Subject: Four-wheel-drive robot car chassis

Hello,

We make parts for hobby and school robot kits, with our own moulding, pressing and cutting lines. We now want a bare four-wheel-drive robot car chassis, sold worldwide, about 30,000 a year. Owners add their own battery, electronics and sensors.

It must carry 1 kg on top and reach at least 0.3 m/s on a level floor with that load, for an hour at a time. It must also turn on the spot, fully loaded, on a hard floor. Turns are short bursts. Carpet would be welcome, but we won't pay much for it. Use is indoors and dry, at 5 to 40 °C.

Please stay within 300 mm long, 160 mm wide and 75 mm high, and under 700 g without the owner's equipment. The underside should clear a 10 mm cable or door strip.

Owners supply 6 V at up to 3 A through a two-channel motor driver, which gives 1.2 A a channel for short spells. They also fit a standard servo at the front: its case is up to 40.7 x 20 mm, with screws on 48 to 49.5 x 10 mm. Boards and sensors go on M3 screws or stand-offs. Boards change often, so we expect to revise the hole pattern about once a year, and that must not cost us a new tool.

Wheels must come off and go on by hand. Schools keep spares for the common TT shaft, 5.4 mm across with two flats 3.5 mm apart, and those spares should fit.

Our cost, assembled and packed, should stay under 12 US dollars. We'd rather make parts ourselves where the volume pays for the tools, but we have no wish to start making electric motors. Processes and suppliers are otherwise yours to propose.

Regards,
Product purchasing

# The design

**What the load asks of each wheel**

1. **The turn on the spot sizes the drive.** I allow 600 g for the chassis, so 1.6 kg stands on four wheels: 1.6 x 9.81 / 4 = 3.9 N each. Straight running at 3% rolling resistance takes only 0.03 x 3.9 x 0.032 = 0.004 N m a wheel. In a turn the tyres scrub sideways. With 111 mm wheelbase and 117 mm track, the driving share of the friction is 111 / 161 = 0.69. At a friction of 0.8 to 1.0, each wheel needs 0.07 to 0.09 N m.

**Four small drives, end to end**

2. **One motor per wheel.** Steered front wheels can't turn the car on the spot, so the two sides run at different speeds. One motor a side with a belt saves two motors, but each must then give 0.14 to 0.17 N m. With the size 130 motor chosen here that takes about twice the reduction, and the free speed drops to 0.21 m/s. Four motors avoid the belts too.

3. **48:1 from a bought 6 V motor.** The motor runs free at 6,000 rpm, so the wheel makes 125 rpm, or 0.42 m/s on a 64 mm tyre. Stall is 0.1 N m at the wheel. At 30:1 the stall would be 0.063 N m and the loaded car couldn't turn. At 120:1 it would manage 0.17 m/s. The lasting rating is 0.025 N m, six times the straight-running need.

4. **The motors set the wheelbase.** Each drive reaches 53 mm from its axle toward the middle of the car. Two make 106 mm, which leaves 5 mm between the shaft ends at 111 mm. Turning the motors outward would fill the space beside the servo and lengthen the drive group.

**A gearbox that fits beside the wheel**

5. **Four stages on two axes.** The pairs are 8/26, 9/36, 18/27 and 13/32, which give exactly 48. The last three each add up to 45 teeth, so at module 0.5 they share one 11.25 mm centre distance. One steel pin and the output shaft carry every gear but the motor's pinion. The first pair is a crown gear, which turns the drive through the right angle.

6. **Make the gearbox, buy the motor.** The cost aim decides this. At 120,000 gearboxes a year the moulds are spread thin, while a finished gearmotor carries another maker's margin four times per car. Gears are acetal, but the idler is nylon because it spins on the acetal shaft. The shells are ABS. Their moulded bores carry the shaft, so there are no ball bearings.

7. **The shaft takes the wheel's overhang.** The tyre's middle is 17.9 mm outside the gearbox. Weight and scrub give 3.9 x 17.9 + 2.8 x 32 = 160 N mm. On the 5.4 mm shaft with its 1.8 mm core that is 160 / 15.3 = 10 MPa. Even if the 3.5 mm flats took it all, 160 / 9.2 = 17 MPa, against acetal's yield of about 60 MPa. Fatigue at the flats' sharp shoulder isn't shown and must be worked out.

**Two flat decks and a bracket between them**

8. **Laser-cut acrylic, 3 mm.** A moulded tray would need altered steel at each change of hole pattern; a laser needs a new file. Aluminium 2 mm thick would weigh 1.5 times as much and could short bare boards. But for a notch in the lower one's nose, both decks share one outline, 86 mm wide between the wheels.

9. **28 mm between decks.** The gearboxes reach 26 mm above the lower deck. Four brass pillars hold the upper one 2 mm clear of them.

10. **The brackets also prop the upper deck.** The pillars stand 193.5 mm apart lengthwise. Even a solid strip 86 mm wide would sag 10 x 193.5³ / (48 x 3,000 x 193.5) = 2.6 mm under 10 N at mid-span. The steel brackets end 0.6 mm below the deck, so it comes to rest on them.

11. **Threads in the bracket, no nuts.** The gearbox hangs 1.4 mm above the 2 mm bracket foot, and an M3 nut is 2.4 mm high. The foot is tapped, and its screws stand 1 mm proud. The upright is tapped as well, so the gearbox screws go in from the inboard side, away from the wheel. Holes to both hands let one bracket serve all four corners.

**Wheels and wiring**

12. **Push-on wheels.** The rim is glass-filled nylon with a two-flat socket for the TT shaft. Four small ribs pinch the flats by 0.1 mm. The push is estimated at about 50 N, but moulding scatter could spread it from 10 to 100 N. The natural rubber tyre stretches into seats on the rim.

13. **One socket a side.** Both motors of a side run in parallel, 2 x 0.6 = 1.2 A stalled, to one keyed two-pole socket. Plugs with 200 mm leads go to the owner's driver.

**Making**

- Decks: laser-cut black acrylic.
- Pillars: hexagon brass bar, sawn, faced, drilled and tapped.
- Brackets: 2 mm DC01 steel from a progressive die; the upright is tapped after bending; zinc plated.
- Gearbox shells, gears, straps and rims: injection moulded; the shells' walls have 0.6° of draft.
- Tyres: compression moulded.
- Bought: motors, gear pins, screws, connectors, cable ties.

**Assembly and service**

1. Stand the pin in the gearbox shell. Add output shaft, second gear, idler and crown gear, greased, then the cover and two screws.
2. Press the pinion on the motor, push the motor into the neck and hook the strap over.
3. Fit the bracket over the gearbox's nub and drive two M3 x 22 screws from inboard.
4. Push on the wheel. The shaft's inboard end takes the push.
5. Drop the bracket's dowels into the lower deck and drive four screws from below.
6. Tie down the sockets, solder their leads to the motors and tie the leads.
7. Fit pillars and upper deck.

Wheels should pull off by hand. With the upper deck off, a drive comes out with a cross-head screwdriver, but its tie must be cut and its leads unsoldered.

**Check against the brief**

- Size: met, 270 x 142 x 64 mm over the tyres against 300 x 160 x 75 mm.
- Mass under 700 g: met, about 540 g by volume: decks 160, wheels 130, brackets 75, motors 70, the rest 105.
- 1 kg on top: met for short loads only. With the deck resting on the brackets, 10 N midway on the two 6.3 mm webs beside the middle opening gives 10 x 88 / 4 = 220 N mm, or 220 / 19 = 12 MPa; all on one web, 23 MPa. Acrylic breaks near 70 MPa, but lasting loads should stay under about 10 MPa, so the webs must be widened before release. Slow creep is to be tested.
- 0.3 m/s loaded: met by calculation, 0.40 m/s at 0.004 N m a wheel.
- An hour's running: within the lasting torque; motor and gear life to be tested, as two gear pairs run acetal on acetal.
- Turn on a hard floor: to be tested. The 0.07 to 0.09 N m needed is close to the 0.1 N m stall, so the turn is slow and only for half a minute at a time. The stall left after driver losses and heating must be worked out, and the reduction raised if it falls short.
- Carpet: not promised; it may stall. More torque would cost speed or a dearer motor. A car left stalled heats each motor with 6 x 0.6 = 3.6 W, so the owner's driver must switch off a channel that takes over 0.5 A for 30 s. The kit's instructions, not yet written, must demand such a driver and state both figures; the buyer must confirm that owners have one.
- 10 mm clearance: met unloaded, 11.9 mm under the screw heads. With 1 kg on top, deck flex, bearing play and tyre squash use up part of the 1.9 mm margin, so that case is to be tested.
- Supply: met in all, 2.4 A of 3 A with every motor stalled. Not shown for a channel: two stalled motors take the full 1.2 A, and cold ones more, so the motor order must cap the stall current. Six AA cells give too much voltage for the motors, so the owner's 6 V converter is essential.
- Servo: met, with a 41.2 x 20.5 mm window and 4 mm holes on 48.5 x 10 mm.
- M3 mounting: missed for controller boards, as the 3.2 mm holes take the screws and stand-offs but make no complete pattern for any one board. Before release, the upper deck's laser file must get the full patterns of the boards the buyer names, with every board hole clear of the 6.3 mm webs and of the gearboxes, which leave only 2 mm for a 2.4 mm nut; other boards will need an adapter. The model's upper deck still lacks these full patterns.
- Hole pattern without a new tool: met.
- Wheels by hand: to be tested at the tight end of the scatter. If a hand can't free them, the rim's ribs must pinch less.
- TT spares: met on shaft size. Their clearance to the bracket's edge, 5 mm from the axis, and to its screw ends, 3.4 mm outside the gearbox, is to be tested.
- Indoor use, 5 to 40 °C: to be tested, chiefly the pinion's grip when warm.
- 12 dollars: not costed; it must be priced before release. Own gearboxes and wheels, a bought motor, one bracket for all corners and plain bores serve it.
- Sold worldwide: not shown. The buyer must name markets and users' ages; for children in the USA the pillars' leaded C360 brass must change.

design.py (build123d, millimetres) builds the pieces and their assembly, and ends with product, the parts list, where each made piece names the folder of its shop programs. Its other words: bodies: what moves as one, the first standing still; joins: how the copies of a body hold; joints: a tree, each at 0 in the pose drawn; couples: gears, screws, belts and cables; rolls: how it runs on the floor; cables: drawn only; order: each copy with the way it comes from, and how far; show: about six seconds of the product at work; along: threaded on before the wire is fixed; in_place: wound, tied or threaded where it sits; carries: the load of its use; yearly: how many are made in a year; spec: the ratings, loads, sizes and flows of such a product; drives: what moves each axis; tools: tool points with their payload; tolerances: datums, sizes and fits that matter, by piece. Part 1 of 2:

FILE: design.py
"""Four-wheel skid-steer robot chassis: two acrylic decks, four 48:1 gearmotors on L brackets, four wheels.

The nose points to -x, the car's left side to -y; x = 0 lies midway between the axles.
"""
from math import acos, cos, degrees, hypot, pi, radians, sin, sqrt, tan

from build123d import *


# ---------------------------------------------------------------- layout
WHEELBASE = 111
TYRE_D, TYRE_W = 64, 25
TRACK = 117
AXLE_Z = TYRE_D / 2
AXLE_OVER_DECK = 14.7
DECK_T = 3
PILLAR_L, PILLAR_AF, PILLAR_FACE_D = 28, 5, 4.9
PILLAR_THREAD, PILLAR_DRILL = 7, 10  # depth at each end
LOWER_TOP = AXLE_Z - AXLE_OVER_DECK
LOWER_Z = LOWER_TOP - DECK_T
UPPER_Z = LOWER_TOP + PILLAR_L
UPPER_TOP = UPPER_Z + DECK_T
M3, M3_PITCH, M3_CORE = 3, 0.5, 2.5
M3_CLEAR = 3.2  # ISO 273 fine; every small hole of the decks passes an M3 screw or stand-off
PILLAR_SCREW_L, FOOT_SCREW_L, MOTOR_SCREW_L = 8, 6, 22
# name, end (x), side (y), angle of the wheel about +y
CORNERS = [("front left", -1, -1, -7), ("front right", -1, 1, 0), ("rear right", 1, 1, 0), ("rear left", 1, -1, -19)]

# ---------------------------------------------------------------- both decks (y is mirrored)
NOSE_X, NOSE_R = -140, 76
TAIL_X, TAIL_R = 130, 75
ARCH_X, WAIST_Y = 90, 43
TAB_X, TAB_Y, TAB_R = 22, 67, 3
TIP_R, ARCH_R = 1.5, 1
PILLARS = [(-97.5, 44.5), (96, 53.5)]
WING_OUTER = [(-97.5, 64), (-105, 59.5), (-112.5, 54), (-119.5, 47), (-126, 38), (-97.5, 56)]
WING_MIDDLE = [(-105, 50.5), (-112.5, 45.5), (-120, 39), (-120, 29.5)]
WING_INNER = [(-105, 40.5), (-112.5, 35)]
HOLE_PITCH = 7.5
TAIL_HOLES = [(105, 45), (110, 39.5), (115, 34.5), (120, 29)] + [(123, k * HOLE_PITCH) for k in range(4)]
TRIANGLE_R = 5.5
TAIL_TRIANGLE = (77, 108, 34.5)  # x of its base, x of its apex, half its base

# upper deck
NOSE_HOLES = [(-135, 0), (-135, HOLE_PITCH)]
NOSE_SLOT = (-125.5, 65, 3.2)  # x, length, width
# seat of a standard servo (S3003, MG995, HS-311): case up to 40.7 x 20, screws on 48 to 49.5 x 10
SERVO_X, SERVO_L, SERVO_W, SERVO_R = -94.5, 41.2, 20.5, 0.5
SERVO_HOLE_D, SERVO_HOLE_PITCH = 4, (48.5, 10)
SERVO_NOTCH = (SERVO_HOLE_PITCH[0] + SERVO_HOLE_D, 2.2)  # for the ribs of its lugs: length over both, width
SERVO_SLOT = (24, 45.5, 5)  # y, length, width
SIDE_SLOT = (34.5, 78, 5.5)  # y, length, width
MIDDLE_TRIANGLE = (7, -25.5, 33.5)
BOARD_HOLES = [(-37, 23.5), (-32.5, 25.5), (-28, 13), (19.5, 26)]
SWITCH_HOLE, SWITCH_HOLE_D = (101, 33.5), 6
UPPER_TAIL_HOLES = [(98, 23), (116.5, 0), (116.5, HOLE_PITCH)]
RIGHT_ONLY_HOLES = [(-27, 21.5), (93.5, 21)]

# lower deck
NOTCH_X, NOTCH_Y, NOTCH_R = -127, 30, 1
SENSOR_SLOT = (-121.5, 62, 3.2)  # x, length, width
SLANT_SLOT = ((-122.5, 35), (-103, 52), 3)  # centres of its ends, width
OVAL_X, OVAL_L, OVAL_W, OVAL_END_R = -98.5, 49, 31, 11
LOWER_TRIANGLE = (106, 75, 34)
FOOT_X, FOOT_Y, FOOT_PITCH = 38.5, 27.5, 16
CABLE_HOLE_D = 10
INNER_ROW_Y, INNER_ROW_PITCH = 11, 23.5
LOWER_HOLES = [(OVAL_X, 29), (116.5, 22), (114, 27), (-9, 27.5), (9, 27.5), (-4.5, 22.5), (4.5, 22.5)]

# ---------------------------------------------------------------- gear train
# The gearmotor's own frame: origin on the output axis, X toward the motor, Z toward the car's middle.
MODULE, PRESSURE_ANGLE, BACKLASH = 0.5, 20, 0.08
# teeth; then profile shift, addendum and dedendum in modules
MOTOR_PINION = (8, 0.5, 0.8, 1.25)
CROWN_TEETH = 26
CROWN_PINION, IDLER_WHEEL = (9, 0.45, 0.9, 1.4), (36, -0.45, 1.2, 1.25)
IDLER_PINION, SECOND_WHEEL = (18, 0, 1, 1.25), (27, 0, 1, 1.25)
SECOND_PINION, OUTPUT_WHEEL = (13, 0.25, 0.95, 1.25), (32, -0.25, 1, 1.25)
PIN_X = MODULE * (SECOND_PINION[0] + OUTPUT_WHEEL[0]) / 2
PIN_D, PIN_L, PIN_Z, PIN_END_PLAY = 2, 18, -10.2, 0.4
PIN_SOCKET_D, GEAR_BORE = PIN_D + 0.05, PIN_D + 0.08
STACK_Z0, STACK_Z1, END_PLAY = -7.7, 4.5, 0.1
OUTPUT_TOP, SECOND_STEP, SECOND_TOP = -5.2, -4.8, -3.1
IDLER_STEP, IDLER_TOP = -2.3, -0.3
CROWN_R0, CROWN_R1, CROWN_TIP, CROWN_FACE, CROWN_BACK = 6.35, 7.35, 1.7, 2.8, 4
CROWN_FOOT, CROWN_TOP, CROWN_PLAY = -2.95, 5.5, 0.05  # the mesh holds the hub's top against the cover's boss
CROWN_HUB_D, SLEEVE_D, COLLAR_D = 4, 7.1, 6.6
GATE_WELL_W, GATE_WELL_DEPTH = 2, 0.4  # rings outside the thrust faces, where the second gear's and the idler's gate stubs run free
GATE_WELL_R = (COLLAR_D + GATE_WELL_W) / 2
PINION_L, PINION_END = 4, 0.8  # the bore's length; the closed end, which the motor shaft stops on
PINION_PRESS = 0.06
PINION_BORE_TOL = 0.032  # either way, so that the widest bore still grips
SHAFT_D, SHAFT_FLATS = 5.4, 3.5  # TT gearmotor shaft
SHAFT_OUT, FLAT_L, SHAFT_CORE_D, SHAFT_CHAMFER = 10, 7, 1.8, 0.3
SHAFT_DRAFT, IDLER_PLAY = 0.5, 0.14
JOURNAL_D = SHAFT_D + 0.22

# ---------------------------------------------------------------- gearbox shells
BOX_X0, BOX_X1, BOX_H, BOX_W = -11.2, 26, 22.6, 18.6
BOX_WALL, BOX_R, BOX_EDGE_R, DRAFT = 1.2, 4, 0.5, 0.6
BOX_FACE_Y = 40.6  # the outboard face, from the car's centre line
NECK_X1, NECK_D, NECK_W = 37, 22.3, 17.3
MOUNT_X, MOUNT_PITCH, MOUNT_D = 20.3, 17.5, M3_CLEAR  # TT gearmotor mounting holes
BOSS_R = 2.5
SHELL_SCREW, SHELL_SCREW_D, SHELL_SCREW_L = (22.7, 5), 2, 14
SHELL_CLEAR_D, SHELL_PILOT_D, SHELL_SINK_D, SHELL_SINK = 2.2, 1.6, 4, 1.9
PEGS, PEG_D, PEG_L = [(-8.4, 8.5), (23.8, 9)], 1.6, 2
JOURNAL_BOSS_D, PIN_BOSS_D = 8.2, 4.4
NUB_D, NUB_H = 4.2, 1.7
EAR_L, EAR_W, EAR_T, EAR_HOLE_D = 5, 5, 2.5, 2.8
HOOK_X, HOOK_L, HOOK_W, HOOK_H = 32, 3, 4.4, 1.4
STRAP_T, STRAP_W, STRAP_BAR, STRAP_RING_D = 1, 8.4, 2, 13.6
STRAP_STRETCH = 0.6  # the legs are so much short of the hooks, and pull the motor home

# ---------------------------------------------------------------- size 130 motor (FA-130 case)
MOTOR_D, MOTOR_FLATS, MOTOR_L, CAP_L, CAN_WALL = 20.1, 15.1, 25, 5, 0.5
MOTOR_SHAFT_D, MOTOR_SHAFT_L = 2, 9.5
MOTOR_BOSS_D, MOTOR_BOSS_L, CAP_BOSS_D, CAP_BOSS_L = 6.15, 1.7, 10, 2
ARMATURE_D, ARMATURE_L, ARMATURE_AT, POLES, COMMUTATOR_D = 13, 9, 8.5, 3, 3.4
MAGNET_L, AIR_GAP = 12, 0.4
CRIMP_W, CRIMP_SLIT, CRIMP_GROOVE = 2, (0.6, 1.5), 0.8  # the can's two tabs, the slits beside them, their grooves in the end cap
BRUSH_SIDE, BRUSH_AT, BRUSH_OUT = 5.4, 22.5, 10.5  # where the solder tabs end
MOTOR_PLAY, BOSS_PLAY, BOSS_LEAD_IN = 0.2, 0.1, 0.4  # the boss centres the motor, the neck keeps it from turning

# ---------------------------------------------------------------- leads
LEAD_D, POLE_PITCH = 1.3, 2.5
PLUG, PLUG_FLANGE, PLUG_KEY = (7, 5.7, 4.1), (0.8, 7.3, 5.7), 0.8  # JST XH housing, 2 poles: nose, flange, keys
JACK, JACK_DEPTH, JACK_PLAY = (13, 7.4, 5.8), 6, 0.1  # its in-line socket
DECK_TIE_X = FOOT_X + INNER_ROW_PITCH  # the last pair of holes in the lower deck's inner rows, a finger's length from the tail opening
JACK_X, JACK_Y = DECK_TIE_X + JACK_DEPTH, JACK[1] / 2 + 0.05  # the sockets' mouths
POLE_Z = LOWER_TOP + JACK[2] / 2
PIGTAIL_FOLD_X, PIGTAIL_END_X, PIGTAIL_LANES = -68, -45, (16, 12, 1.5)  # lanes: y past the tie, forward and back
TIE_X, TIE_W, TIE_T, TIE_HEAD = 40, 2.5, 1, (4.5, 4.5, 3.5)  # cable tie 100 x 2.5
LEAD_SIDE, LEAD_Z = 3.3, NECK_W / 2 + STRAP_T + LEAD_D / 2  # where the leads lie on the strap

# ---------------------------------------------------------------- L bracket
BRACKET_T, BRACKET_BEND_R, BRACKET_CORNER_R = 2, 1, 2
BRACKET_W, BRACKET_H, BRACKET_TOE_Y = 24, 27.4, 14.5  # a loaded upper deck comes to rest on the top edge
DOWEL_D, DOWEL_H = M3_CLEAR - 0.2, 1  # two half-sheared dowels locate the foot in the deck's holes
MOUNT_OFFSET = WHEELBASE / 2 - MOUNT_X - FOOT_X  # holes to both sides, so one bracket fits every corner
NUB_OFFSET = WHEELBASE / 2 - PIN_X - FOOT_X
NUB_HOLE_D, PILOT_D = NUB_D + 0.2, 3

# ---------------------------------------------------------------- wheel (Z points outboard)
RIM_D, LIP_BORE, LIP_T = 50, 45.4, 1.3
SEAT_D, BARREL_BORE = 48, 44
BEAD_Z, BEAD_RIB_W = 8.2, 1.2
LEDGE_D, LEDGE_Z, SPOKE_BACK = 41, 8.6, 6.5
SPOKES, SPOKE_TIP_W, SPOKE_TIP_R, SPOKE_ROOT_R = 5, 5.6, 21.6, 10.2
SPOKE_FILLET, SPOKE_CORNER_R, SPOKE_EDGE_R, SPOKE_WALL = 3, 1.3, 0.7, 1.5
STAR_Z, SPOKE_TIP_Z = 11.7, 10.4
DISH_D, DISH_Z, CAP_D, CAP_Z = 17, 8.6, 9, 11
PIP_D, PIP_PCD, PIP_H = 1.5, 12.6, 1.5
HUB_D, HUB_RIB_T, HUB_GAP, SOCKET_L = 8.4, 1, 0.6, FLAT_L + 0.5
HUB_SLIDE, HUB_PLAY = 0.02, 0.1  # the socket's play on the shaft's round sides and on its flats
CRUSH, CRUSH_RIB_D, CRUSH_RIB_L, CRUSH_RIB_PITCH = 0.1, 0.8, 4, 2.2  # four ribs grip the flats; a hand pushes the wheel on and off
SOCKET_STEP = 0.2  # the core steps in past the shaft's end
HUB_END, SOCKET_Z = (BOX_FACE_Y + out - TRACK / 2 for out in (HUB_GAP, SHAFT_OUT - FLAT_L))
HUB_MOUTH_D = SHAFT_D + 0.04  # over the shaft's round shank, which so takes the wheel's bending moment
CROWN_DROP, SHOULDER_R, TYRE_WALL = 2.2, 2, 2.8
BEAD_STRETCH = 1.6  # the tyre's bores are so much under the rim's seats and lips
GROOVES = [(1.8, 0), (0.9, 4.1), (0.9, 7.8), (0.6, 11)]  # width, distance from the middle
GROOVE_DEPTH = 0.9
SIPES, SIPE_W, SIPE_DEPTH = 32, 0.8, 0.7
SIPE_PATH = [(2, -13), (-1.6, -4.1), (1.6, 4.1), (-2, 13)]  # along the tread, across it

BOTTOM = (Align.CENTER, Align.CENTER, Align.MIN)


def both(points):
    """Points and their mirror images across the centre line."""
    return [(x, s * y) for x, y in points for s in ((1, -1) if y else (1,))]


def polar(r, angle):
    return r * cos(radians(angle)), r * sin(radians(angle))


def near(vertices, points, within=0.01):
    return [v for v in vertices if any(hypot(v.X - x, v.Y - y) < within for x, y in points)]


def foot_screws(x=0, y=0):
    return [(x + i * FOOT_PITCH / 2, y + j * FOOT_PITCH / 2) for i in (-1, 1) for j in (-1, 1)]


# ================================================================ decks and frame
def deck_outline():
    nose_y = sqrt(NOSE_R**2 - (NOSE_X + NOSE_R + ARCH_X) ** 2)
    tail_y = sqrt(TAIL_R**2 - (TAIL_X - TAIL_R - ARCH_X) ** 2)
    side = [(-ARCH_X, nose_y), (-ARCH_X, WAIST_Y), (-TAB_X, WAIST_Y), (-TAB_X, TAB_Y),
            (TAB_X, TAB_Y), (TAB_X, WAIST_Y), (ARCH_X, WAIST_Y), (ARCH_X, tail_y)]
    with BuildSketch() as outline:
        with BuildLine():
            Polyline(side)
            Polyline([(x, -y) for x, y in side])
            ThreePointArc((-ARCH_X, nose_y), (NOSE_X, 0), (-ARCH_X, -nose_y))
            ThreePointArc((ARCH_X, tail_y), (TAIL_X, 0), (ARCH_X, -tail_y))
        make_face()
        fillet(near(outline.vertices(), both([side[0], side[-1]])), TIP_R)
        fillet(near(outline.vertices(), both(side[3:5])), TAB_R)
        fillet(near(outline.vertices(), both(side[1:3] + side[5:7])), ARCH_R)
        with Locations(both(PILLARS + WING_OUTER + WING_INNER + TAIL_HOLES)):
            Circle(M3_CLEAR / 2, mode=Mode.SUBTRACT)
    return outline.sketch


def triangle(base_x, apex_x, half):
    way = 1 if apex_x > base_x else -1
    with BuildSketch() as opening:
        Polygon((base_x, way * half), (base_x, -way * half), (apex_x, 0), align=None)
        fillet(opening.vertices(), TRIANGLE_R)
    return opening.sketch


def oval():
    """Four tangent arcs, long across the car."""
    a, b, r = OVAL_L / 2, OVAL_W / 2, OVAL_END_R
    flank_r = (a * a + b * b - 2 * a * r) / (2 * (b - r))
    share = flank_r / (flank_r - r)
    x, y = b - flank_r + (flank_r - b) * share, (a - r) * share
    with BuildSketch() as opening:
        with BuildLine():
            for s in (1, -1):
                ThreePointArc((s * x, -y), (s * b, 0), (s * x, y))
                ThreePointArc((-x, s * y), (0, s * a), (x, s * y))
        make_face()
    return opening.sketch


def make_upper_deck():
    with BuildPart() as deck:
        with BuildSketch():
            add(deck_outline())
            with Locations(both(WING_MIDDLE + NOSE_HOLES + BOARD_HOLES + UPPER_TAIL_HOLES) + RIGHT_ONLY_HOLES):
                Circle(M3_CLEAR / 2, mode=Mode.SUBTRACT)
            with Locations(both([SWITCH_HOLE])):
                Circle(SWITCH_HOLE_D / 2, mode=Mode.SUBTRACT)
            with Locations((NOSE_SLOT[0], 0)):
                SlotOverall(*NOSE_SLOT[1:], rotation=90, mode=Mode.SUBTRACT)
            with Locations((SERVO_X, 0)):
                RectangleRounded(SERVO_L, SERVO_W, SERVO_R, mode=Mode.SUBTRACT)
                SlotOverall(*SERVO_NOTCH, mode=Mode.SUBTRACT)
                with GridLocations(*SERVO_HOLE_PITCH, 2, 2):
                    Circle(SERVO_HOLE_D / 2, mode=Mode.SUBTRACT)
            with Locations(both([(SERVO_X, SERVO_SLOT[0])])):
                SlotOverall(*SERVO_SLOT[1:], mode=Mode.SUBTRACT)
            with Locations(both([(0, SIDE_SLOT[0])])):
                SlotOverall(*SIDE_SLOT[1:], mode=Mode.SUBTRACT)
            add(triangle(*MIDDLE_TRIANGLE), mode=Mode.SUBTRACT)
            add(triangle(*TAIL_TRIANGLE), mode=Mode.SUBTRACT)
        extrude(amount=DECK_T)
    return deck.part


def make_lower_deck():
    notch_tip = NOSE_X + NOSE_R - sqrt(NOSE_R**2 - NOTCH_Y**2)
    start, end, width = SLANT_SLOT
    with BuildPart() as deck:
        with BuildSketch() as plan:
            add(deck_outline())
            with Locations((NOTCH_X, 0)):
                Rectangle(NOSE_R, 2 * NOTCH_Y, align=(Align.MAX, Align.CENTER), mode=Mode.SUBTRACT)
            fillet(near(plan.vertices(), both([(NOTCH_X, NOTCH_Y), (notch_tip, NOTCH_Y)])), NOTCH_R)
            with Locations((SENSOR_SLOT[0], 0)):
                SlotOverall(*SENSOR_SLOT[1:], rotation=90, mode=Mode.SUBTRACT)
            for a, b in zip(both([start]), both([end])):
                SlotCenterPoint((Vector(a) + Vector(b)) / 2, b, width, mode=Mode.SUBTRACT)
            with Locations((OVAL_X, 0)):
                add(oval(), mode=Mode.SUBTRACT)
            add(triangle(*LOWER_TRIANGLE), mode=Mode.SUBTRACT)
            with Locations(both(LOWER_HOLES)):
                Circle(M3_CLEAR / 2, mode=Mode.SUBTRACT)
            with GridLocations(2 * FOOT_X, 2 * FOOT_Y, 2, 2):
                with Locations(foot_screws()):
                    Circle(M3_CLEAR / 2, mode=Mode.SUBTRACT)
                with PolarLocations(FOOT_PITCH / 2, 4):
                    Circle(M3_CLEAR / 2, mode=Mode.SUBTRACT)
            with Locations((-FOOT_X, 0), (FOOT_X, 0)):
                Circle(CABLE_HOLE_D / 2, mode=Mode.SUBTRACT)
                with GridLocations(INNER_ROW_PITCH, 2 * INNER_ROW_Y, 3, 2):
                    Circle(M3_CLEAR / 2, mode=Mode.SUBTRACT)
        extrude(amount=DECK_T)
    return deck.part


def make_pillar():
    corner, flat = PILLAR_AF / 2 / cos(radians(30)), PILLAR_FACE_D / 2
    point = M3_CORE / 2 / tan(radians(59))
    with BuildPart() as pillar:
        with BuildSketch():
            RegularPolygon(PILLAR_AF / 2, 6, major_radius=False)
        extrude(amount=PILLAR_L)
        with BuildSketch(Plane.XZ) as ends:
            Polygon((0, 0), (M3 / 2, 0), (M3 / 2, PILLAR_THREAD), (M3_CORE / 2, PILLAR_THREAD),
                    (M3_CORE / 2, PILLAR_DRILL - point), (0, PILLAR_DRILL), align=None)
            Polygon((flat, 0), (corner + 0.1, 0), (corner + 0.1, (corner + 0.1 - flat) * tan(radians(30))), align=None)
            mirror(about=Plane.XZ.offset(-PILLAR_L / 2))
        revolve(axis=Axis.Z, mode=Mode.SUBTRACT)
    return pillar.part


def foot_dowels():
    return [(s * FOOT_PITCH / 2, 0) for s in (-1, 1)]


def bracket_holes():
    """The upright's threads for the motor screws and its holes for the gearbox's nub, as (x, z)."""
    screws = [(s * MOUNT_OFFSET, AXLE_OVER_DECK + k * MOUNT_PITCH / 2) for k in (-1, 1) for s in (-1, 1)]
    return screws, [(s * NUB_OFFSET, AXLE_OVER_DECK) for s in (-1, 1)]


def make_bracket():
    """Origin under the middle of the foot's four threads; +Y points outboard."""
    toe, inner = BRACKET_TOE_Y - FOOT_Y, BOX_FACE_Y - FOOT_Y
    outer = inner + BRACKET_T
    screws, nubs = bracket_holes()
    with BuildPart() as bracket:
        with BuildSketch(Plane.YZ) as section:
            Polygon((toe, 0), (outer, 0), (outer, BRACKET_H), (inner, BRACKET_H), (inner, BRACKET_T), (toe, BRACKET_T), align=None)
            fillet(near(section.vertices(), [(inner, BRACKET_T)]), BRACKET_BEND_R)
            fillet(near(section.vertices(), [(outer, 0)]), BRACKET_BEND_R + BRACKET_T)
        extrude(amount=BRACKET_W / 2, both=True)
        fillet(bracket.edges().filter_by(Axis.Z).group_by(Axis.Y)[0] + bracket.edges().filter_by(Axis.Y).group_by(Axis.Z)[-1], BRACKET_CORNER_R)
        with Locations([(x, y, -DOWEL_H) for x, y in foot_dowels()]):
            Cylinder(DOWEL_D / 2, DOWEL_H, align=BOTTOM)
            with Locations((0, 0, BRACKET_T)):
                Cylinder(DOWEL_D / 2, DOWEL_H, align=BOTTOM, mode=Mode.SUBTRACT)
        with BuildSketch():
            with Locations(foot_screws()):
                Circle(M3 / 2)
            Circle(PILOT_D / 2)
        extrude(amount=BRACKET_T, mode=Mode.SUBTRACT)
        with BuildSketch(Plane.XZ.offset(-outer)):
            with Locations(screws):
                Circle(M3 / 2)
            with Locations(nubs):
                Circle(NUB_HOLE_D / 2)
        extrude(amount=BRACKET_T + BRACKET_BEND_R, mode=Mode.SUBTRACT)
    return bracket.part


# ================================================================ gears
def half_tooth(gear, r):
    """Half the angle, in degrees, that an involute tooth takes up at radius r."""
    teeth, shift = gear[:2]
    alpha = radians(PRESSURE_ANGLE)
    base = MODULE * teeth / 2 * cos(alpha)
    thick = MODULE * (pi / 2 + 2 * shift * tan(alpha)) - BACKLASH / 2
    at = acos(min(base / r, 1))
    return degrees(thick / (MODULE * teeth) + tan(alpha) - alpha - tan(at) + at)


def tip_radius(gear):
    return MODULE * (gear[0] / 2 + gear[1] + gear[2])


def spur(gear):
    """Outline of a spur gear; its first tooth points along +X."""
    teeth, shift, _, dedendum = gear
    root, tip = MODULE * (teeth / 2 + shift - dedendum), tip_radius(gear)
    start = max(root, MODULE * teeth / 2 * cos(radians(PRESSURE_ANGLE)))
    flank = [(r, half_tooth(gear, r)) for r in (start, (start + tip) / 2, tip)]
    foot, pitch = flank[0][1], 360 / teeth
    with BuildSketch() as outline:
        with BuildLine():
            for k in range(teeth):
                at = k * pitch
                for s in (-1, 1):
                    ThreePointArc(*[polar(r, at + s * half) for r, half in flank])
                    if start > root:
                        Line(polar(root, at + s * foot), polar(start, at + s * foot))
                Line(polar(tip, at - flank[-1][1]), polar(tip, at + flank[-1][1]))
                Line(polar(root, at + foot), polar(root, at + pitch - foot))
        make_face()
    return outline.sketch


def crown_tooth(r):
    """Section of a crown tooth at radius r: the rack that meshes with the motor pinion there."""
    teeth = MOTOR_PINION[0]
    rolling = r * teeth / CROWN_TEETH
    slope = tan(acos(MODULE * teeth / 2 * cos(radians(PRESSURE_ANGLE)) / rolling))
    half = rolling * (pi / teeth - radians(half_tooth(MOTOR_PINION, rolling))) - BACKLASH / 2
    tip = half + (CROWN_TIP - rolling) * slope
    root = min(half + (CROWN_FACE - rolling) * slope, pi * r / CROWN_TEETH - 0.1)
    with BuildSketch(Plane.YZ.offset(r)) as section:
        Polygon((-tip, CROWN_TIP), (tip, CROWN_TIP), (root, CROWN_FACE), (-root, CROWN_FACE), align=None)
    return section.sketch


def two_flats(d, flats):
    with BuildSketch() as section:
        Circle(d / 2)
        Rectangle(d + 1, flats, mode=Mode.INTERSECT)
    return section.sketch


def shaft_r(z):
    """Radius of the output shaft's drafted inboard length; it has its nominal size at the cover's face."""
    return SHAFT_D / 2 + (BOX_W / 2 - z) * tan(radians(SHAFT_DRAFT))


def gate_well(face_z):
    """Section of a shallow ring in a gear's upper face."""
    with BuildSketch(Plane.XZ) as section:
        with Locations((GATE_WELL_R, face_z)):
            Trapezoid(GATE_WELL_W, GATE_WELL_DEPTH, 60, rotation=180, align=(Align.CENTER, Align.MIN))
    return section.sketch


def make_output_shaft():
    end, r, core, flat, edge = BOX_W / 2 + SHAFT_OUT, SHAFT_D / 2, SHAFT_CORE_D / 2, SHAFT_FLATS / 2, SHAFT_CHAMFER
    shoulder, lean = end - FLAT_L, tan(radians(DRAFT))
    with BuildPart() as shaft:
        with BuildSketch(Plane.XZ):  # cored from both ends; only the wheel's seat is parallel
            Polygon((0, -1), (core - 0.2, -1), (core, -end), (r - edge, -end), (r, edge - end), (r, -shoulder),
                    (r + (shoulder + STACK_Z0) * lean, STACK_Z0), (shaft_r(OUTPUT_TOP), OUTPUT_TOP), (shaft_r(end - edge), end - edge),
                    (shaft_r(end) - edge, end), (core, end), (core - 0.2, 1), (0, 1), align=None)
        revolve(axis=Axis.Z)
        with BuildSketch(Plane.YZ):
            Polygon((flat, edge - end), (flat - edge / 2, -end), (SHAFT_D, -end), (SHAFT_D, -shoulder), (flat, -shoulder), align=None)
            Polygon((flat + FLAT_L * lean, shoulder), (SHAFT_D, shoulder), (SHAFT_D, end), (flat, end), align=None)
            mirror(about=Plane.YZ)
        extrude(amount=SHAFT_D, both=True, mode=Mode.SUBTRACT)
        with BuildSketch(Plane.XY.offset(STACK_Z0)):
            add(spur(OUTPUT_WHEEL))
            Circle(r - 0.5, mode=Mode.SUBTRACT)
        extrude(amount=OUTPUT_TOP - STACK_Z0)
        with BuildSketch(Plane.XY.offset(OUTPUT_TOP)):
            Circle(COLLAR_D / 2)
            Circle(r - 0.5, mode=Mode.SUBTRACT)
        extrude(amount=SECOND_STEP - END_PLAY - OUTPUT_TOP)
        revolve(gate_well(OUTPUT_TOP), axis=Axis.Z, mode=Mode.SUBTRACT)
    return shaft.part


def make_second_gear():
    with BuildPart() as gear:
        extrude(Pos(Z=STACK_Z0) * spur(SECOND_PINION), amount=SECOND_STEP - STACK_Z0)
        extrude(Pos(Z=SECOND_STEP) * spur(SECOND_WHEEL), amount=SECOND_TOP - SECOND_STEP)
        revolve(gate_well(SECOND_TOP), axis=Axis.Z, mode=Mode.SUBTRACT)
        Cylinder(GEAR_BORE / 2, BOX_W, mode=Mode.SUBTRACT)
    return gear.part


def make_idler_gear():
    with BuildPart() as gear:
        extrude(Pos(Z=SECOND_STEP) * spur(IDLER_PINION), amount=IDLER_STEP - SECOND_STEP)
        extrude(Pos(Z=IDLER_STEP) * spur(IDLER_WHEEL), amount=IDLER_TOP - IDLER_STEP)
        with Locations((0, 0, IDLER_TOP)):
            Cone(SLEEVE_D / 2 + 0.05, SLEEVE_D / 2, STACK_Z1 - IDLER_TOP, align=BOTTOM)
        with Locations((0, 0, SECOND_STEP)):
            Cone(shaft_r(SECOND_STEP) + IDLER_PLAY / 2, shaft_r(STACK_Z1) + IDLER_PLAY / 2, STACK_Z1 - SECOND_STEP, align=BOTTOM, mode=Mode.SUBTRACT)
    return gear.part


def make_crown_gear():
    with BuildPart() as tooth:
        loft([crown_tooth(CROWN_R0), crown_tooth(CROWN_R1 - 0.05)])
    with BuildPart() as gear:
        with Locations((0, 0, CROWN_FACE)):
            Cylinder(CROWN_R1, CROWN_BACK - CROWN_FACE, align=BOTTOM)
            Cylinder(CROWN_HUB_D / 2, CROWN_TOP - CROWN_FACE, align=BOTTOM)
        with PolarLocations(0, CROWN_TEETH):
            add(tooth.part)
        extrude(Pos(Z=CROWN_FOOT) * spur(CROWN_PINION), amount=CROWN_FACE - CROWN_FOOT)
        Cylinder(GEAR_BORE / 2, BOX_W, mode=Mode.SUBTRACT)
    return gear.part


def make_motor_pinion():
    bore = MOTOR_SHAFT_D - PINION_PRESS
    with BuildPart() as pinion:
        extrude(spur(MOTOR_PINION), amount=PINION_L + PINION_END)
        Cylinder(bore / 2, PINION_L, align=BOTTOM, mode=Mode.SUBTRACT)
        Cone(bore / 2 + 0.15, bore / 2, 0.3, align=BOTTOM, mode=Mode.SUBTRACT)
    return pinion.part


# ================================================================ gearbox
def box_plan(inset):
    with BuildSketch() as plan:
        with Locations(((BOX_X0 + BOX_X1) / 2, 0)):
            Rectangle(BOX_X1 - BOX_X0 - 2 * inset, BOX_H - 2 * inset)
        fillet(plan.vertices().group_by(Axis.X)[0], BOX_R - inset)
    return plan.sketch


def gear_room():
    """Plan of the room inside, less the blocks that carry screws and pegs."""
    sx, sy = SHELL_SCREW
    with BuildSketch() as room:
        add(box_plan(BOX_WALL))
        with Locations(both(PEGS[:1])):
            Circle(PEG_D / 2 + BOX_WALL, mode=Mode.SUBTRACT)
        for s in (1, -1):
            with Locations((PEGS[0][0] - BOSS_R, s * (PEGS[0][1] + BOSS_R))):
                Rectangle(2 * BOSS_R, 2 * BOSS_R, mode=Mode.SUBTRACT)
            for x, y, r in ((MOUNT_X, MOUNT_PITCH / 2, BOSS_R), (sx, sy, SHELL_SCREW_D)):
                with Locations((x - r + BOX_H / 2, s * (y - r + BOX_H / 2))):
                    RectangleRounded(BOX_H, BOX_H, r, mode=Mode.SUBTRACT)
    return room.sketch


def cored_hole(d, z0, z1):
    """A hole along Z that is d across at z1 and widens toward z0 by the draft."""
    with BuildPart() as pin:
        with Locations(Plane((0, 0, z0), z_dir=(0, 0, z1 - z0))):
            Cone(d / 2 + abs(z1 - z0) * tan(radians(DRAFT)), d / 2, abs(z1 - z0), align=BOTTOM)
    return pin.part


def shell_half(thrust_z, pin_thrust_z):
    """What shell and cover share: open at z = 0, the outside toward +Z, the two bosses down to their thrust faces."""
    top, floor = BOX_W / 2, BOX_W / 2 - BOX_WALL
    lean, boss_r = tan(radians(DRAFT)) * MOTOR_FLATS / 2, (MOTOR_BOSS_D + BOSS_PLAY) / 2
    with BuildPart() as neck:
        with BuildSketch(Plane.YZ.offset(BOX_X1 - 1)):
            Circle(NECK_D / 2)
        extrude(amount=NECK_X1)
        with BuildSketch():
            Rectangle(2 * NECK_X1, 2 * NECK_D)
        extrude(amount=NECK_W / 2, taper=DRAFT, mode=Mode.INTERSECT)
    with BuildPart() as seat:
        extrude(Plane.YZ.offset(BOX_X1 - 1) * two_flats(MOTOR_D + MOTOR_PLAY, MOTOR_FLATS + MOTOR_PLAY), amount=MOTOR_L)
        with BuildSketch():
            with Locations((BOX_X1 - lean + MOTOR_L, 0)):
                Rectangle(2 * MOTOR_L, 2 * MOTOR_D)
        extrude(amount=top, taper=DRAFT, mode=Mode.INTERSECT)
    with BuildPart() as half:
        extrude(box_plan(0), amount=top, taper=DRAFT)
        fillet(half.faces().sort_by(Axis.Z)[-1].edges(), BOX_EDGE_R)
        add(neck.part)
        extrude(gear_room(), amount=floor, taper=DRAFT, mode=Mode.SUBTRACT)
        add(seat.part, mode=Mode.SUBTRACT)
        with Locations(Plane.YZ.offset(BOX_X1)):  # the bore that centres the motor, and its lead-in
            Cylinder(boss_r, 2 * MOTOR_BOSS_L, mode=Mode.SUBTRACT)
            Cone(boss_r, boss_r + 2 * BOSS_LEAD_IN, 2 * BOSS_LEAD_IN, mode=Mode.SUBTRACT)
        for x, d, z in ((0, JOURNAL_BOSS_D, thrust_z), (PIN_X, PIN_BOSS_D, pin_thrust_z)):
            with Locations((x, 0, z)):
                Cone(d / 2 - 0.05, d / 2, floor - z, align=BOTTOM)
        Cylinder(JOURNAL_D / 2, top, align=BOTTOM, mode=Mode.SUBTRACT)
        add(cored_hole(JOURNAL_D, 0, floor), mode=Mode.SUBTRACT)
        with Locations((0, 0, thrust_z)):
            Cone(JOURNAL_D / 2 + 0.3, JOURNAL_D / 2 - 0.1, 0.4, align=BOTTOM, mode=Mode.SUBTRACT)
        with Locations(both([(MOUNT_X, MOUNT_PITCH / 2)])):
            Cylinder(MOUNT_D / 2, top, align=BOTTOM, mode=Mode.SUBTRACT)
            add(cored_hole(MOUNT_D, 0, floor), mode=Mode.SUBTRACT)
        # strap hook: a square catch and a ramp
        with BuildSketch(Plane.XZ):
            with Locations((HOOK_X, NECK_W / 2)):
                Polygon((0, 0), (HOOK_L, 0), (0.8, HOOK_H), (0, HOOK_H), align=None)
        extrude(amount=HOOK_W / 2, both=True)
    return half.part


def make_gearbox_shell():
    """The outboard half, with the nub over the gear pin, the ear and the screw heads."""
    top, thrust = BOX_W / 2, -STACK_Z0 + END_PLAY
    pad = top - SHELL_SINK - BOX_WALL
    with BuildPart() as shell:
        add(shell_half(thrust, thrust))
        with Locations((PIN_X, 0, top)):
            Cone(NUB_D / 2, NUB_D / 2 - 0.1, NUB_H, align=BOTTOM)
        with Locations((PIN_X, 0, thrust)):
            Cylinder(PIN_SOCKET_D / 2, -PIN_Z - thrust, align=BOTTOM, mode=Mode.SUBTRACT)
            Cone(PIN_D / 2 + 0.3, PIN_D / 2, 0.3, align=BOTTOM, mode=Mode.SUBTRACT)
        with BuildSketch():
            with Locations((BOX_X0 - EAR_L / 2 + 0.5, 0)):
                RectangleRounded(EAR_L + 1, EAR_W, 0.5)
            with Locations((BOX_X0 - EAR_L / 2, 0)):
                Circle(EAR_HOLE_D / 2, mode=Mode.SUBTRACT)
        extrude(amount=EAR_T)
        with Locations([(x, y, pad) for x, y in both([SHELL_SCREW])]):
            Cylinder(SHELL_SINK_D / 2 + 0.8, top - BOX_WALL - pad, align=BOTTOM)
        with Locations(both([SHELL_SCREW])):
            add(cored_hole(SHELL_CLEAR_D, 0, top - SHELL_SINK), mode=Mode.SUBTRACT)
            add(cored_hole(SHELL_SINK_D, top, top - SHELL_SINK), mode=Mode.SUBTRACT)
        with Locations(both(PEGS)):
            add(cored_hole(PEG_D, 0, top - BOX_WALL), mode=Mode.SUBTRACT)
    return shell.part


def make_gearbox_cover():
    """The inboard half, with four pegs and the pilot holes."""
    thrust, floor = CROWN_TOP + CROWN_PLAY, BOX_W / 2 - BOX_WALL
    with BuildPart() as cover:
        add(shell_half(STACK_Z1 + END_PLAY, thrust))
        with Locations((PIN_X, 0, thrust)):
            Cylinder(PIN_SOCKET_D / 2, PIN_Z + PIN_L + PIN_END_PLAY - thrust, align=BOTTOM, mode=Mode.SUBTRACT)
            Cone(PIN_D / 2 + 0.3, PIN_D / 2, 0.3, align=BOTTOM, mode=Mode.SUBTRACT)
        with Locations(both([SHELL_SCREW])):
            add(cored_hole(SHELL_PILOT_D, 0, floor), mode=Mode.SUBTRACT)
        with Locations(both(PEGS)):  # the blocks are cored from outside, over the pegs
            add(cored_hole(PEG_D - 0.2, BOX_W / 2, BOX_WALL), mode=Mode.SUBTRACT)
        with Locations([(x, y, -PEG_L) for x, y in both(PEGS)]):
            Cylinder(PEG_D / 2, PEG_L, align=BOTTOM)
        chamfer(cover.edges().group_by(Axis.Z)[0], 0.3)
    return cover.part


def make_motor_strap():
    """A soft U round the motor's end cap; each leg ends in an eye that lies on the neck, behind its hook."""
    back, leg = BOX_X1 + MOTOR_L, NECK_W / 2
    eye, catch = HOOK_W + 0.4, HOOK_X + STRAP_STRETCH
    with BuildPart() as strap:
        with BuildSketch(Plane.XZ) as section:
            outline = [(NECK_X1 + 0.5, leg - STRAP_T), (back, leg - STRAP_T), (back, 0), (back + STRAP_T, 0), (back + STRAP_T, leg + STRAP_T),
                       (catch - STRAP_BAR, leg + STRAP_T), (catch - STRAP_BAR, leg), (NECK_X1 + 0.5, leg)]
            Polygon(*outline, align=None)
            fillet(near(section.vertices(), outline[4:5]), 2 * STRAP_T)
            mirror(about=Plane.XZ)
        extrude(amount=STRAP_W / 2, both=True)
        with Locations([(catch + MOTOR_L / 2, 0, s * (leg + STRAP_T)) for s in (1, -1)]):
            Box(MOTOR_L, eye, 2 * STRAP_T, mode=Mode.SUBTRACT)
        with BuildSketch(Plane.YZ.offset(back)):
            Circle(STRAP_RING_D / 2)
        extrude(amount=STRAP_T)
        with BuildSketch(Plane.YZ.offset(back)):
            Circle((CAP_BOSS_D + MOTOR_PLAY) / 2)
        extrude(amount=STRAP_T, mode=Mode.SUBTRACT)
    return strap.part


# ================================================================ wheel
def star():
    """Plan of the five spokes; the first points along +X."""
    corners, half = [], degrees(SPOKE_TIP_W / 2 / SPOKE_TIP_R)
    for k in range(SPOKES):
        at = k * 360 / SPOKES
        corners += [polar(SPOKE_TIP_R, at - half), polar(SPOKE_TIP_R, at + half), polar(SPOKE_ROOT_R, at + 180 / SPOKES)]
    with BuildSketch() as plan:
        Polygon(*corners, align=None)
        fillet(near(plan.vertices(), corners[2::3]), SPOKE_FILLET)
        fillet(near(plan.vertices(), corners[0::3] + corners[1::3]), SPOKE_CORNER_R)
    return plan.sketch


def spoke_dome(drop):
    """All that lies under the spokes' face, lowered by drop."""
    with BuildPart() as dome:
        with BuildSketch(Plane.XZ.rotated((0, 0, 180 / SPOKES))):
            with BuildLine():
                edge, crest = (SEAT_D / 2, SPOKE_TIP_Z - drop), (DISH_D / 2 - 1, STAR_Z - drop)
                Polyline(crest, (0, crest[1]), (0, 0), (edge[0], 0), edge)
                TangentArc(crest, edge, tangent=(1, 0))
            make_face()
        revolve(axis=Axis.Z)
    return dome.part


def make_rim():
    face, lip, seat, bore = TYRE_W / 2, RIM_D / 2, SEAT_D / 2, BARREL_BORE / 2
    rib = BEAD_Z - BEAD_RIB_W
    outside = [(seat, rib - 0.3), (lip, rib), (lip, BEAD_Z - 0.2), (seat, BEAD_Z), (seat, face - LIP_T - 0.1), (lip, face - LIP_T), (lip, face)]
    inside = [(LIP_BORE / 2, face), (LIP_BORE / 2 - 0.3, LEDGE_Z + 0.4), (LEDGE_D / 2 + 0.1, LEDGE_Z), (LEDGE_D / 2, SPOKE_BACK),
              (bore - 0.1, SPOKE_BACK), (bore + 0.2, -face)]
    with BuildPart() as spokes:
        extrude(Pos(Z=SPOKE_BACK) * star(), amount=face - SPOKE_BACK, taper=2)
        add(spoke_dome(0), mode=Mode.INTERSECT)
        fillet([e for e in spokes.edges() if all(p.Z > LEDGE_Z and hypot(p.X, p.Y) > SPOKE_ROOT_R for p in (e @ 0, e @ 1))], SPOKE_EDGE_R)
    with BuildPart() as hollow:  # the back of each spoke is cored
        with BuildSketch(Plane.XY.offset(SPOKE_BACK)):
            root = (DISH_D / 2 + 1, polar(SPOKE_ROOT_R, 180 / SPOKES)[1] - SPOKE_WALL - 0.3)
            tip = (SPOKE_TIP_R - SPOKE_WALL - 0.4, SPOKE_TIP_W / 2 - SPOKE_WALL + 0.4)
            Polygon((root[0], -root[1]), (tip[0], -tip[1]), tip, root, align=None)
        extrude(amount=STAR_Z - SPOKE_BACK, taper=2)
        add(spoke_dome(SPOKE_WALL), mode=Mode.INTERSECT)
    with BuildPart() as hub_rib:
        with BuildSketch(Plane.XY.offset(SPOKE_BACK)):
            Rectangle(DISH_D / 2 - 1, HUB_RIB_T + 0.4, align=(Align.MIN, Align.CENTER))
        with BuildSketch(Plane.XY.offset(-face)):
            Rectangle(HUB_D / 2 + 0.6, HUB_RIB_T, align=(Align.MIN, Align.CENTER))
        loft()
    socket = two_flats(SHAFT_D + HUB_SLIDE, SHAFT_FLATS + HUB_PLAY)
    bore_above = two_flats(SHAFT_D - SOCKET_STEP, SHAFT_FLATS - 2 * SOCKET_STEP)
    with BuildPart() as crush_rib:
        Cylinder(CRUSH_RIB_D / 2, CRUSH_RIB_L, align=(Align.CENTER, Align.CENTER, Align.MAX))
        chamfer(crush_rib.edges().group_by(Axis.Z)[0], 0.2)
    with BuildPart() as rim:
        with BuildSketch(Plane.XZ) as section:
            Polygon(*[(r, -z) for r, z in outside[::-1]], *outside, *inside, align=None)
            fillet(near(section.vertices(), [inside[0], inside[2], inside[-1], outside[-1]]), 0.5)
        revolve(axis=Axis.Z)
        add(spokes.part)
        with PolarLocations(0, SPOKES):
            add(hollow.part, mode=Mode.SUBTRACT)
        with Locations((0, 0, DISH_Z)):
            Cone(DISH_D / 2 - 0.7, DISH_D / 2 + 0.2, face - DISH_Z, align=BOTTOM, mode=Mode.SUBTRACT)
            Cone(CAP_D / 2 + 0.15, CAP_D / 2, CAP_Z - DISH_Z, align=BOTTOM)
            with PolarLocations(PIP_PCD / 2, SPOKES):
                Cone(PIP_D / 2, PIP_D / 2 - 0.15, PIP_H, align=BOTTOM)
        fillet([e for e in rim.edges().filter_by(GeomType.CIRCLE) if abs(e.radius - CAP_D / 2) < 0.01], 0.6)
        with Locations((0, 0, HUB_END)):
            Cone(HUB_D / 2, HUB_D / 2 + 0.25, SPOKE_BACK - HUB_END, align=BOTTOM)
        with PolarLocations(0, SPOKES):
            add(hub_rib.part)
        # two-flat socket for the TT shaft, cored on up to the cap
        add(cored_hole(HUB_MOUTH_D, HUB_END, SOCKET_Z), mode=Mode.SUBTRACT)
        extrude(Pos(Z=SOCKET_Z) * socket, amount=SOCKET_L, mode=Mode.SUBTRACT)
        extrude(Pos(Z=SOCKET_Z + SOCKET_L) * bore_above, amount=CAP_Z - SPOKE_WALL - SOCKET_Z - SOCKET_L, taper=DRAFT, mode=Mode.SUBTRACT)
        chamfer(rim.faces().sort_by(Axis.Z)[0].inner_wires()[0].edges(), SHAFT_CHAMFER)
        with Locations((0, 0, SOCKET_Z + SOCKET_L)):
            with GridLocations(CRUSH_RIB_PITCH, SHAFT_FLATS - CRUSH + CRUSH_RIB_D, 2, 2):
                add(crush_rib.part)
    return rim.part


def under_tread(depth, half_width):
    """Section of all that lies depth under the tread's crown."""
    r, bead = TYRE_D / 2 - depth, (SEAT_D - BEAD_STRETCH) / 2
    edge = r - CROWN_DROP * (2 * half_width / TYRE_W) ** 2
    with BuildSketch() as section:
        with BuildLine():
            ThreePointArc((edge, -half_width), (r, 0), (edge, half_width))
            Polyline((edge, half_width), (bead, half_width), (bead, -half_width), (edge, -half_width))
        make_face()
    return section.sketch


def make_tyre():
    face, lip, seat = TYRE_W / 2, (RIM_D - BEAD_STRETCH) / 2, (SEAT_D - BEAD_STRETCH) / 2
    inner = face - TYRE_WALL + 0.2
    with BuildSketch() as grooves:
        for width, z in both(GROOVES):
            with Locations((TYRE_D / 2, z)):
                Rectangle(2 * TYRE_WALL, width)
        add(under_tread(GROOVE_DEPTH, face), mode=Mode.SUBTRACT)
    with BuildSketch() as hollow:
        add(under_tread(TYRE_WALL, inner))
        fillet(hollow.vertices().group_by(Axis.X)[-1], 0.8)
        for s in (1, -1):
            bead = [(seat, BEAD_Z), (RIM_D / 2, BEAD_Z), (RIM_D / 2 + 1, inner), (seat, inner)]
            Polygon(*[(r, s * z) for r, z in bead[::s]], align=None, mode=Mode.SUBTRACT)
    with BuildPart() as sipe:
        with BuildSketch(Plane.YZ.offset(TYRE_D / 2 + 1)):
            Polygon(*[(u + SIPE_W / 2, z) for u, z in SIPE_PATH], *[(u - SIPE_W / 2, z) for u, z in SIPE_PATH[::-1]], align=None)
        extrude(amount=-TYRE_WALL - 1)
        revolve(Plane.XZ * under_tread(SIPE_DEPTH, face + 1), axis=Axis.Z, mode=Mode.SUBTRACT)
    with BuildPart() as tyre:
        with BuildSketch(Plane.XZ) as section:
            add(under_tread(0, face))
            fillet(section.vertices().group_by(Axis.X)[-1], SHOULDER_R)
            add(hollow.sketch, mode=Mode.SUBTRACT)
            add(grooves.sketch, mode=Mode.SUBTRACT)
            for s in (1, -1):  # room for the rim's lips
                rebate = [(seat, face - LIP_T - 0.1), (lip, face - LIP_T), (lip, face - 0.3), (RIM_D / 2 + 0.3, face), (seat, face)]
                Polygon(*[(r, s * z) for r, z in rebate[::s]], align=None, mode=Mode.SUBTRACT)
        revolve(axis=Axis.Z)
        with PolarLocations(0, SIPES, start_angle=180 / SIPES):
            add(sipe.part, mode=Mode.SUBTRACT)
    return tyre.part


# ================================================================ bought parts
def make_pan_screw(d, length, head_d, head_h, point):
    with BuildPart() as screw:
        with BuildSketch(Plane.XZ):
            with BuildLine():
                Polyline((0.29 * head_d, head_h), (0, head_h), (0, -length), (point[0] / 2, -length), (d / 2, point[1] - length),
                         (d / 2, 0), (head_d / 2, 0), (head_d / 2, 0.45 * head_h))
                RadiusArc((head_d / 2, 0.45 * head_h), (0.29 * head_d, head_h), -0.6 * head_h)
            make_face()
        revolve(axis=Axis.Z)
        with BuildSketch(Plane.XY.offset(head_h)):
            Rectangle(0.52 * head_d, 0.13 * head_d)
            Rectangle(0.13 * head_d, 0.52 * head_d)
        extrude(amount=-0.55 * head_h, mode=Mode.SUBTRACT)
    return screw.part


def make_m3_screw(length):
    """ISO 7045."""
    return make_pan_screw(M3, length, 5.6, 2.4, (2.3, 0.36))


def make_shell_screw():
    return make_pan_screw(SHELL_SCREW_D, SHELL_SCREW_L, 3.8, 1.66, (0.4, 1.6))


def make_gear_pin():
    with BuildPart() as pin:
        Cylinder(PIN_D / 2, PIN_L, align=BOTTOM)
        chamfer(pin.edges().filter_by(GeomType.CIRCLE), 0.2)
    return pin.part


# The motor's parts: the front face at z = 0, the body toward +Z, the tabs toward +Y.
def make_motor_can():
    length = MOTOR_L - CAP_L
    with BuildPart() as can:
        extrude(two_flats(MOTOR_D, MOTOR_FLATS), amount=length)
        chamfer(can.edges().group_by(Axis.Z)[0], 0.4)
        extrude(Pos(Z=CAN_WALL) * two_flats(MOTOR_D - 2 * CAN_WALL, MOTOR_FLATS - 2 * CAN_WALL), amount=length, mode=Mode.SUBTRACT)
        with Locations((0, 0, -MOTOR_BOSS_L)):
            Cylinder(MOTOR_BOSS_D / 2, MOTOR_BOSS_L, align=BOTTOM)
        with Locations([(0, s * (CRIMP_W + CRIMP_SLIT[0]) / 2, length - CRIMP_SLIT[1]) for s in (1, -1)]):
            Box(2 * MOTOR_D, *CRIMP_SLIT, align=BOTTOM, mode=Mode.SUBTRACT)
        Cylinder(MOTOR_SHAFT_D / 2 + 0.02, MOTOR_L, mode=Mode.SUBTRACT)
    return can.part


def make_motor_magnet():
    with BuildPart() as magnet:
        with BuildSketch(Plane.XY.offset(ARMATURE_AT - MAGNET_L / 2)):
            add(two_flats(MOTOR_D - 2 * CAN_WALL, MOTOR_FLATS - 3))
            Circle(ARMATURE_D / 2 + AIR_GAP, mode=Mode.SUBTRACT)
            Rectangle(MOTOR_D, MOTOR_D, align=(Align.MIN, Align.CENTER), mode=Mode.INTERSECT)
        extrude(amount=MAGNET_L)
    return magnet.part


def make_motor_brush():
    """A leaf that lies on the commutator and comes out of the cap as a solder tab."""
    x, leaf = BRUSH_SIDE, COMMUTATOR_D / 2
    path = [(leaf, -2), (leaf + 0.2, -2), (leaf + 0.2, 2), (x + 0.15, 4.5), (x + 0.15, BRUSH_OUT), (x - 0.15, BRUSH_OUT), (x - 0.15, 4.6), (leaf, 2.1)]
    with BuildPart() as brush:
        with BuildSketch():
            Polygon(*path, align=None)
        extrude(amount=0.9, both=True)
    return brush.part


def brush_places():
    return [Location((0, 0, BRUSH_AT), (0, turn, 0)) for turn in (0, 180)]


def make_motor_cap():
    start = MOTOR_L - CAP_L
    with BuildPart() as cap:
        extrude(Pos(Z=start) * two_flats(MOTOR_D, MOTOR_FLATS), amount=CAP_L)
        chamfer(cap.edges().group_by(Axis.Z)[-1], 0.5)
        extrude(Pos(Z=start) * two_flats(MOTOR_D - 3, MOTOR_FLATS - 3), amount=CAP_L - 1, mode=Mode.SUBTRACT)
        with Locations([(s * MOTOR_D / 2, 0, start) for s in (1, -1)]):
            Box(2 * CRIMP_GROOVE, CRIMP_W + 2 * CRIMP_SLIT[0], CAP_L, align=BOTTOM, mode=Mode.SUBTRACT)
        with Locations((0, 0, MOTOR_L)):
            Cylinder(CAP_BOSS_D / 2, CAP_BOSS_L, align=BOTTOM)
            Cylinder(MOTOR_SHAFT_D / 2 + 0.02, 2 * CAP_L, mode=Mode.SUBTRACT)
        with Locations(brush_places()):
            add(make_motor_brush(), mode=Mode.SUBTRACT)
    return cap.part

def make_motor_rotor():
    """Shaft, three wound poles and commutator."""
    with BuildPart() as rotor:
        with Locations((0, 0, -MOTOR_SHAFT_L)):
            Cylinder(MOTOR_SHAFT_D / 2, MOTOR_SHAFT_L + MOTOR_L + CAP_BOSS_L, align=BOTTOM)
        with BuildSketch(Plane.XY.offset(ARMATURE_AT - ARMATURE_L / 2)):
            Circle(ARMATURE_D / 2)
            with PolarLocations(ARMATURE_D / 2, POLES, start_angle=180 / POLES):
                Rectangle(ARMATURE_D - 5, 1.6, mode=Mode.SUBTRACT)
        extrude(amount=ARMATURE_L)
        with Locations((0, 0, ARMATURE_AT)):
            with PolarLocations(COMMUTATOR_D, POLES):  # windings
                Box(3.4, 4.4, ARMATURE_L + 4)
        with Locations((0, 0, CAN_WALL + END_PLAY)):
            Cylinder(COMMUTATOR_D / 2 - 0.02, MOTOR_L - 1 - CAN_WALL - 2 * END_PLAY, align=BOTTOM)
    return rotor.part


def make_cable_tie():
    """Drawn tight round the motor can, the strap's legs and both leads, in the gearmotor's frame."""
    shoulder = (sqrt(MOTOR_D**2 - MOTOR_FLATS**2) / 2, MOTOR_FLATS / 2)
    leg, over = (STRAP_W / 2, NECK_W / 2 + STRAP_T), (LEAD_SIDE + LEAD_D / 2, LEAD_Z + LEAD_D / 2)
    with BuildSketch() as bundle:
        Circle(MOTOR_D / 2)
        Polygon((-shoulder[0], -shoulder[1]), (-leg[0], -leg[1]), (leg[0], -leg[1]), (shoulder[0], -shoulder[1]),
                shoulder, over, (-over[0], over[1]), (-shoulder[0], shoulder[1]), align=None)
        with Locations((0, -leg[1])):
            Rectangle(2 * MOTOR_D, 2 * MOTOR_D, align=(Align.CENTER, Align.MIN), mode=Mode.INTERSECT)
    with BuildPart() as tie:
        with BuildSketch(Plane.YZ.offset(TIE_X)):
            offset(bundle.sketch, TIE_T)
            add(bundle.sketch, mode=Mode.SUBTRACT)
        extrude(amount=TIE_W / 2, both=True)
        with Locations((TIE_X, 0, over[1])):
            Box(*TIE_HEAD, align=BOTTOM)
    return tie.part


def make_deck_tie():
    """Drawn tight over both sockets and through two holes of the lower deck, whose top is z = 0."""
    leg, side, high = INNER_ROW_Y - TIE_T, JACK_Y + JACK[1] / 2, JACK[2]
    with BuildSketch() as bundle:
        Polygon((-leg, -DECK_T), (leg, -DECK_T), (leg, 0), (side, high), (-side, high), (-leg, 0), align=None)
    with BuildPart() as tie:
        with BuildSketch(Plane.YZ):
            offset(bundle.sketch, TIE_T)
            add(bundle.sketch, mode=Mode.SUBTRACT)
        extrude(amount=TIE_W / 2, both=True)
        with Locations((0, 0, high)):
            Box(*TIE_HEAD, align=BOTTOM)
    return tie.part


# Plug and socket: the socket's mouth at x = 0, the poles along X.
def plug_nose(play):
    _, width, height = PLUG
    with BuildSketch() as nose:
        Rectangle(width + play, height + play)
        with Locations([(s * (width - PLUG_KEY) / 2, height / 2) for s in (1, -1)]):  # keys
            Rectangle(PLUG_KEY + play, 2 * PLUG_KEY + 2 * play)
    return nose.sketch


def make_plug():
    with BuildPart() as plug:
        extrude(Plane.YZ.offset(-JACK_DEPTH) * plug_nose(0), amount=PLUG[0])
        with Locations((PLUG[0] - JACK_DEPTH, 0, 0)):
            Box(*PLUG_FLANGE, align=(Align.MIN, Align.CENTER, Align.CENTER))
        with GridLocations(0, POLE_PITCH, 1, 2):
            Box(2 * PLUG[0], LEAD_D + 0.2, LEAD_D + 0.2, mode=Mode.SUBTRACT)
    return plug.part


def make_socket():
    with BuildPart() as socket:
        Box(*JACK, align=(Align.MAX, Align.CENTER, Align.CENTER))
        extrude(Plane.YZ * plug_nose(JACK_PLAY), amount=-JACK_DEPTH, mode=Mode.SUBTRACT)
        with Locations((-JACK[0], 0, 0)):  # each contact is crimped on two leads
            with GridLocations(0, POLE_PITCH, 1, 2):
                Box(JACK_DEPTH, LEAD_D + 0.2, 2 * LEAD_D + 0.2, mode=Mode.SUBTRACT)
    return socket.part


# ================================================================ places
def mesh(angle, driver, follower, toward):
    """Angle of the follower, which lies in direction toward from a driver that stands at angle."""
    return toward + 180 + 180 / follower[0] - (angle - toward) * driver[0] / follower[0]


def corner_places(end, side, turn):
    """Where every part of one wheel drive stands."""
    box = Plane((end * WHEELBASE / 2, side * (BOX_FACE_Y - BOX_W / 2), AXLE_Z), x_dir=(-end, 0, 0), z_dir=(0, -side, 0)).location
    output = -side * turn + 90 * end * side
    second = mesh(output, OUTPUT_WHEEL, SECOND_PINION, 0)
    idler = mesh(second, SECOND_WHEEL, IDLER_PINION, 180)
    crown = mesh(idler, IDLER_WHEEL, CROWN_PINION, 0)
    rotor = 90 + 180 / MOTOR_PINION[0] - crown * CROWN_TEETH / MOTOR_PINION[0]
    motor = box * Plane.YZ.offset(BOX_X1).location
    flip = Rot(180, 0, 0)
    return {
        "box": box,
        "shell": box * flip,
        "pin": box * Pos(PIN_X, 0, PIN_Z),
        "output": box * Rot(Z=output),
        "second": box * Pos(PIN_X, 0, 0) * Rot(Z=second),
        "idler": box * Rot(Z=idler),
        "crown": box * Pos(PIN_X, 0, 0) * Rot(Z=crown),
        "motor": motor,
        "rotor": motor * Rot(Z=rotor),
        "pinion": motor * Rot(Z=rotor) * Pos(Z=PINION_L - MOTOR_SHAFT_L) * flip,
        "wheel": box * Rot(Z=output) * Pos(Z=BOX_FACE_Y - BOX_W / 2 - TRACK / 2) * flip,
        "bracket": Location((end * FOOT_X, side * FOOT_Y, LOWER_TOP), (0, 0, 90 - 90 * side)),
        "shell screws": [box * Pos(x, y, SHELL_SINK - BOX_W / 2) * flip for x, y in both([SHELL_SCREW])],
        "motor screws": [box * Pos(x, y, BOX_W / 2) for x, y in both([(MOUNT_X, MOUNT_PITCH / 2)])],
        "foot screws": [Pos(x, y, LOWER_Z) * flip for x, y in foot_screws(end * FOOT_X, side * FOOT_Y)],
    }


DRIVES = [corner_places(*corner[1:]) for corner in CORNERS]
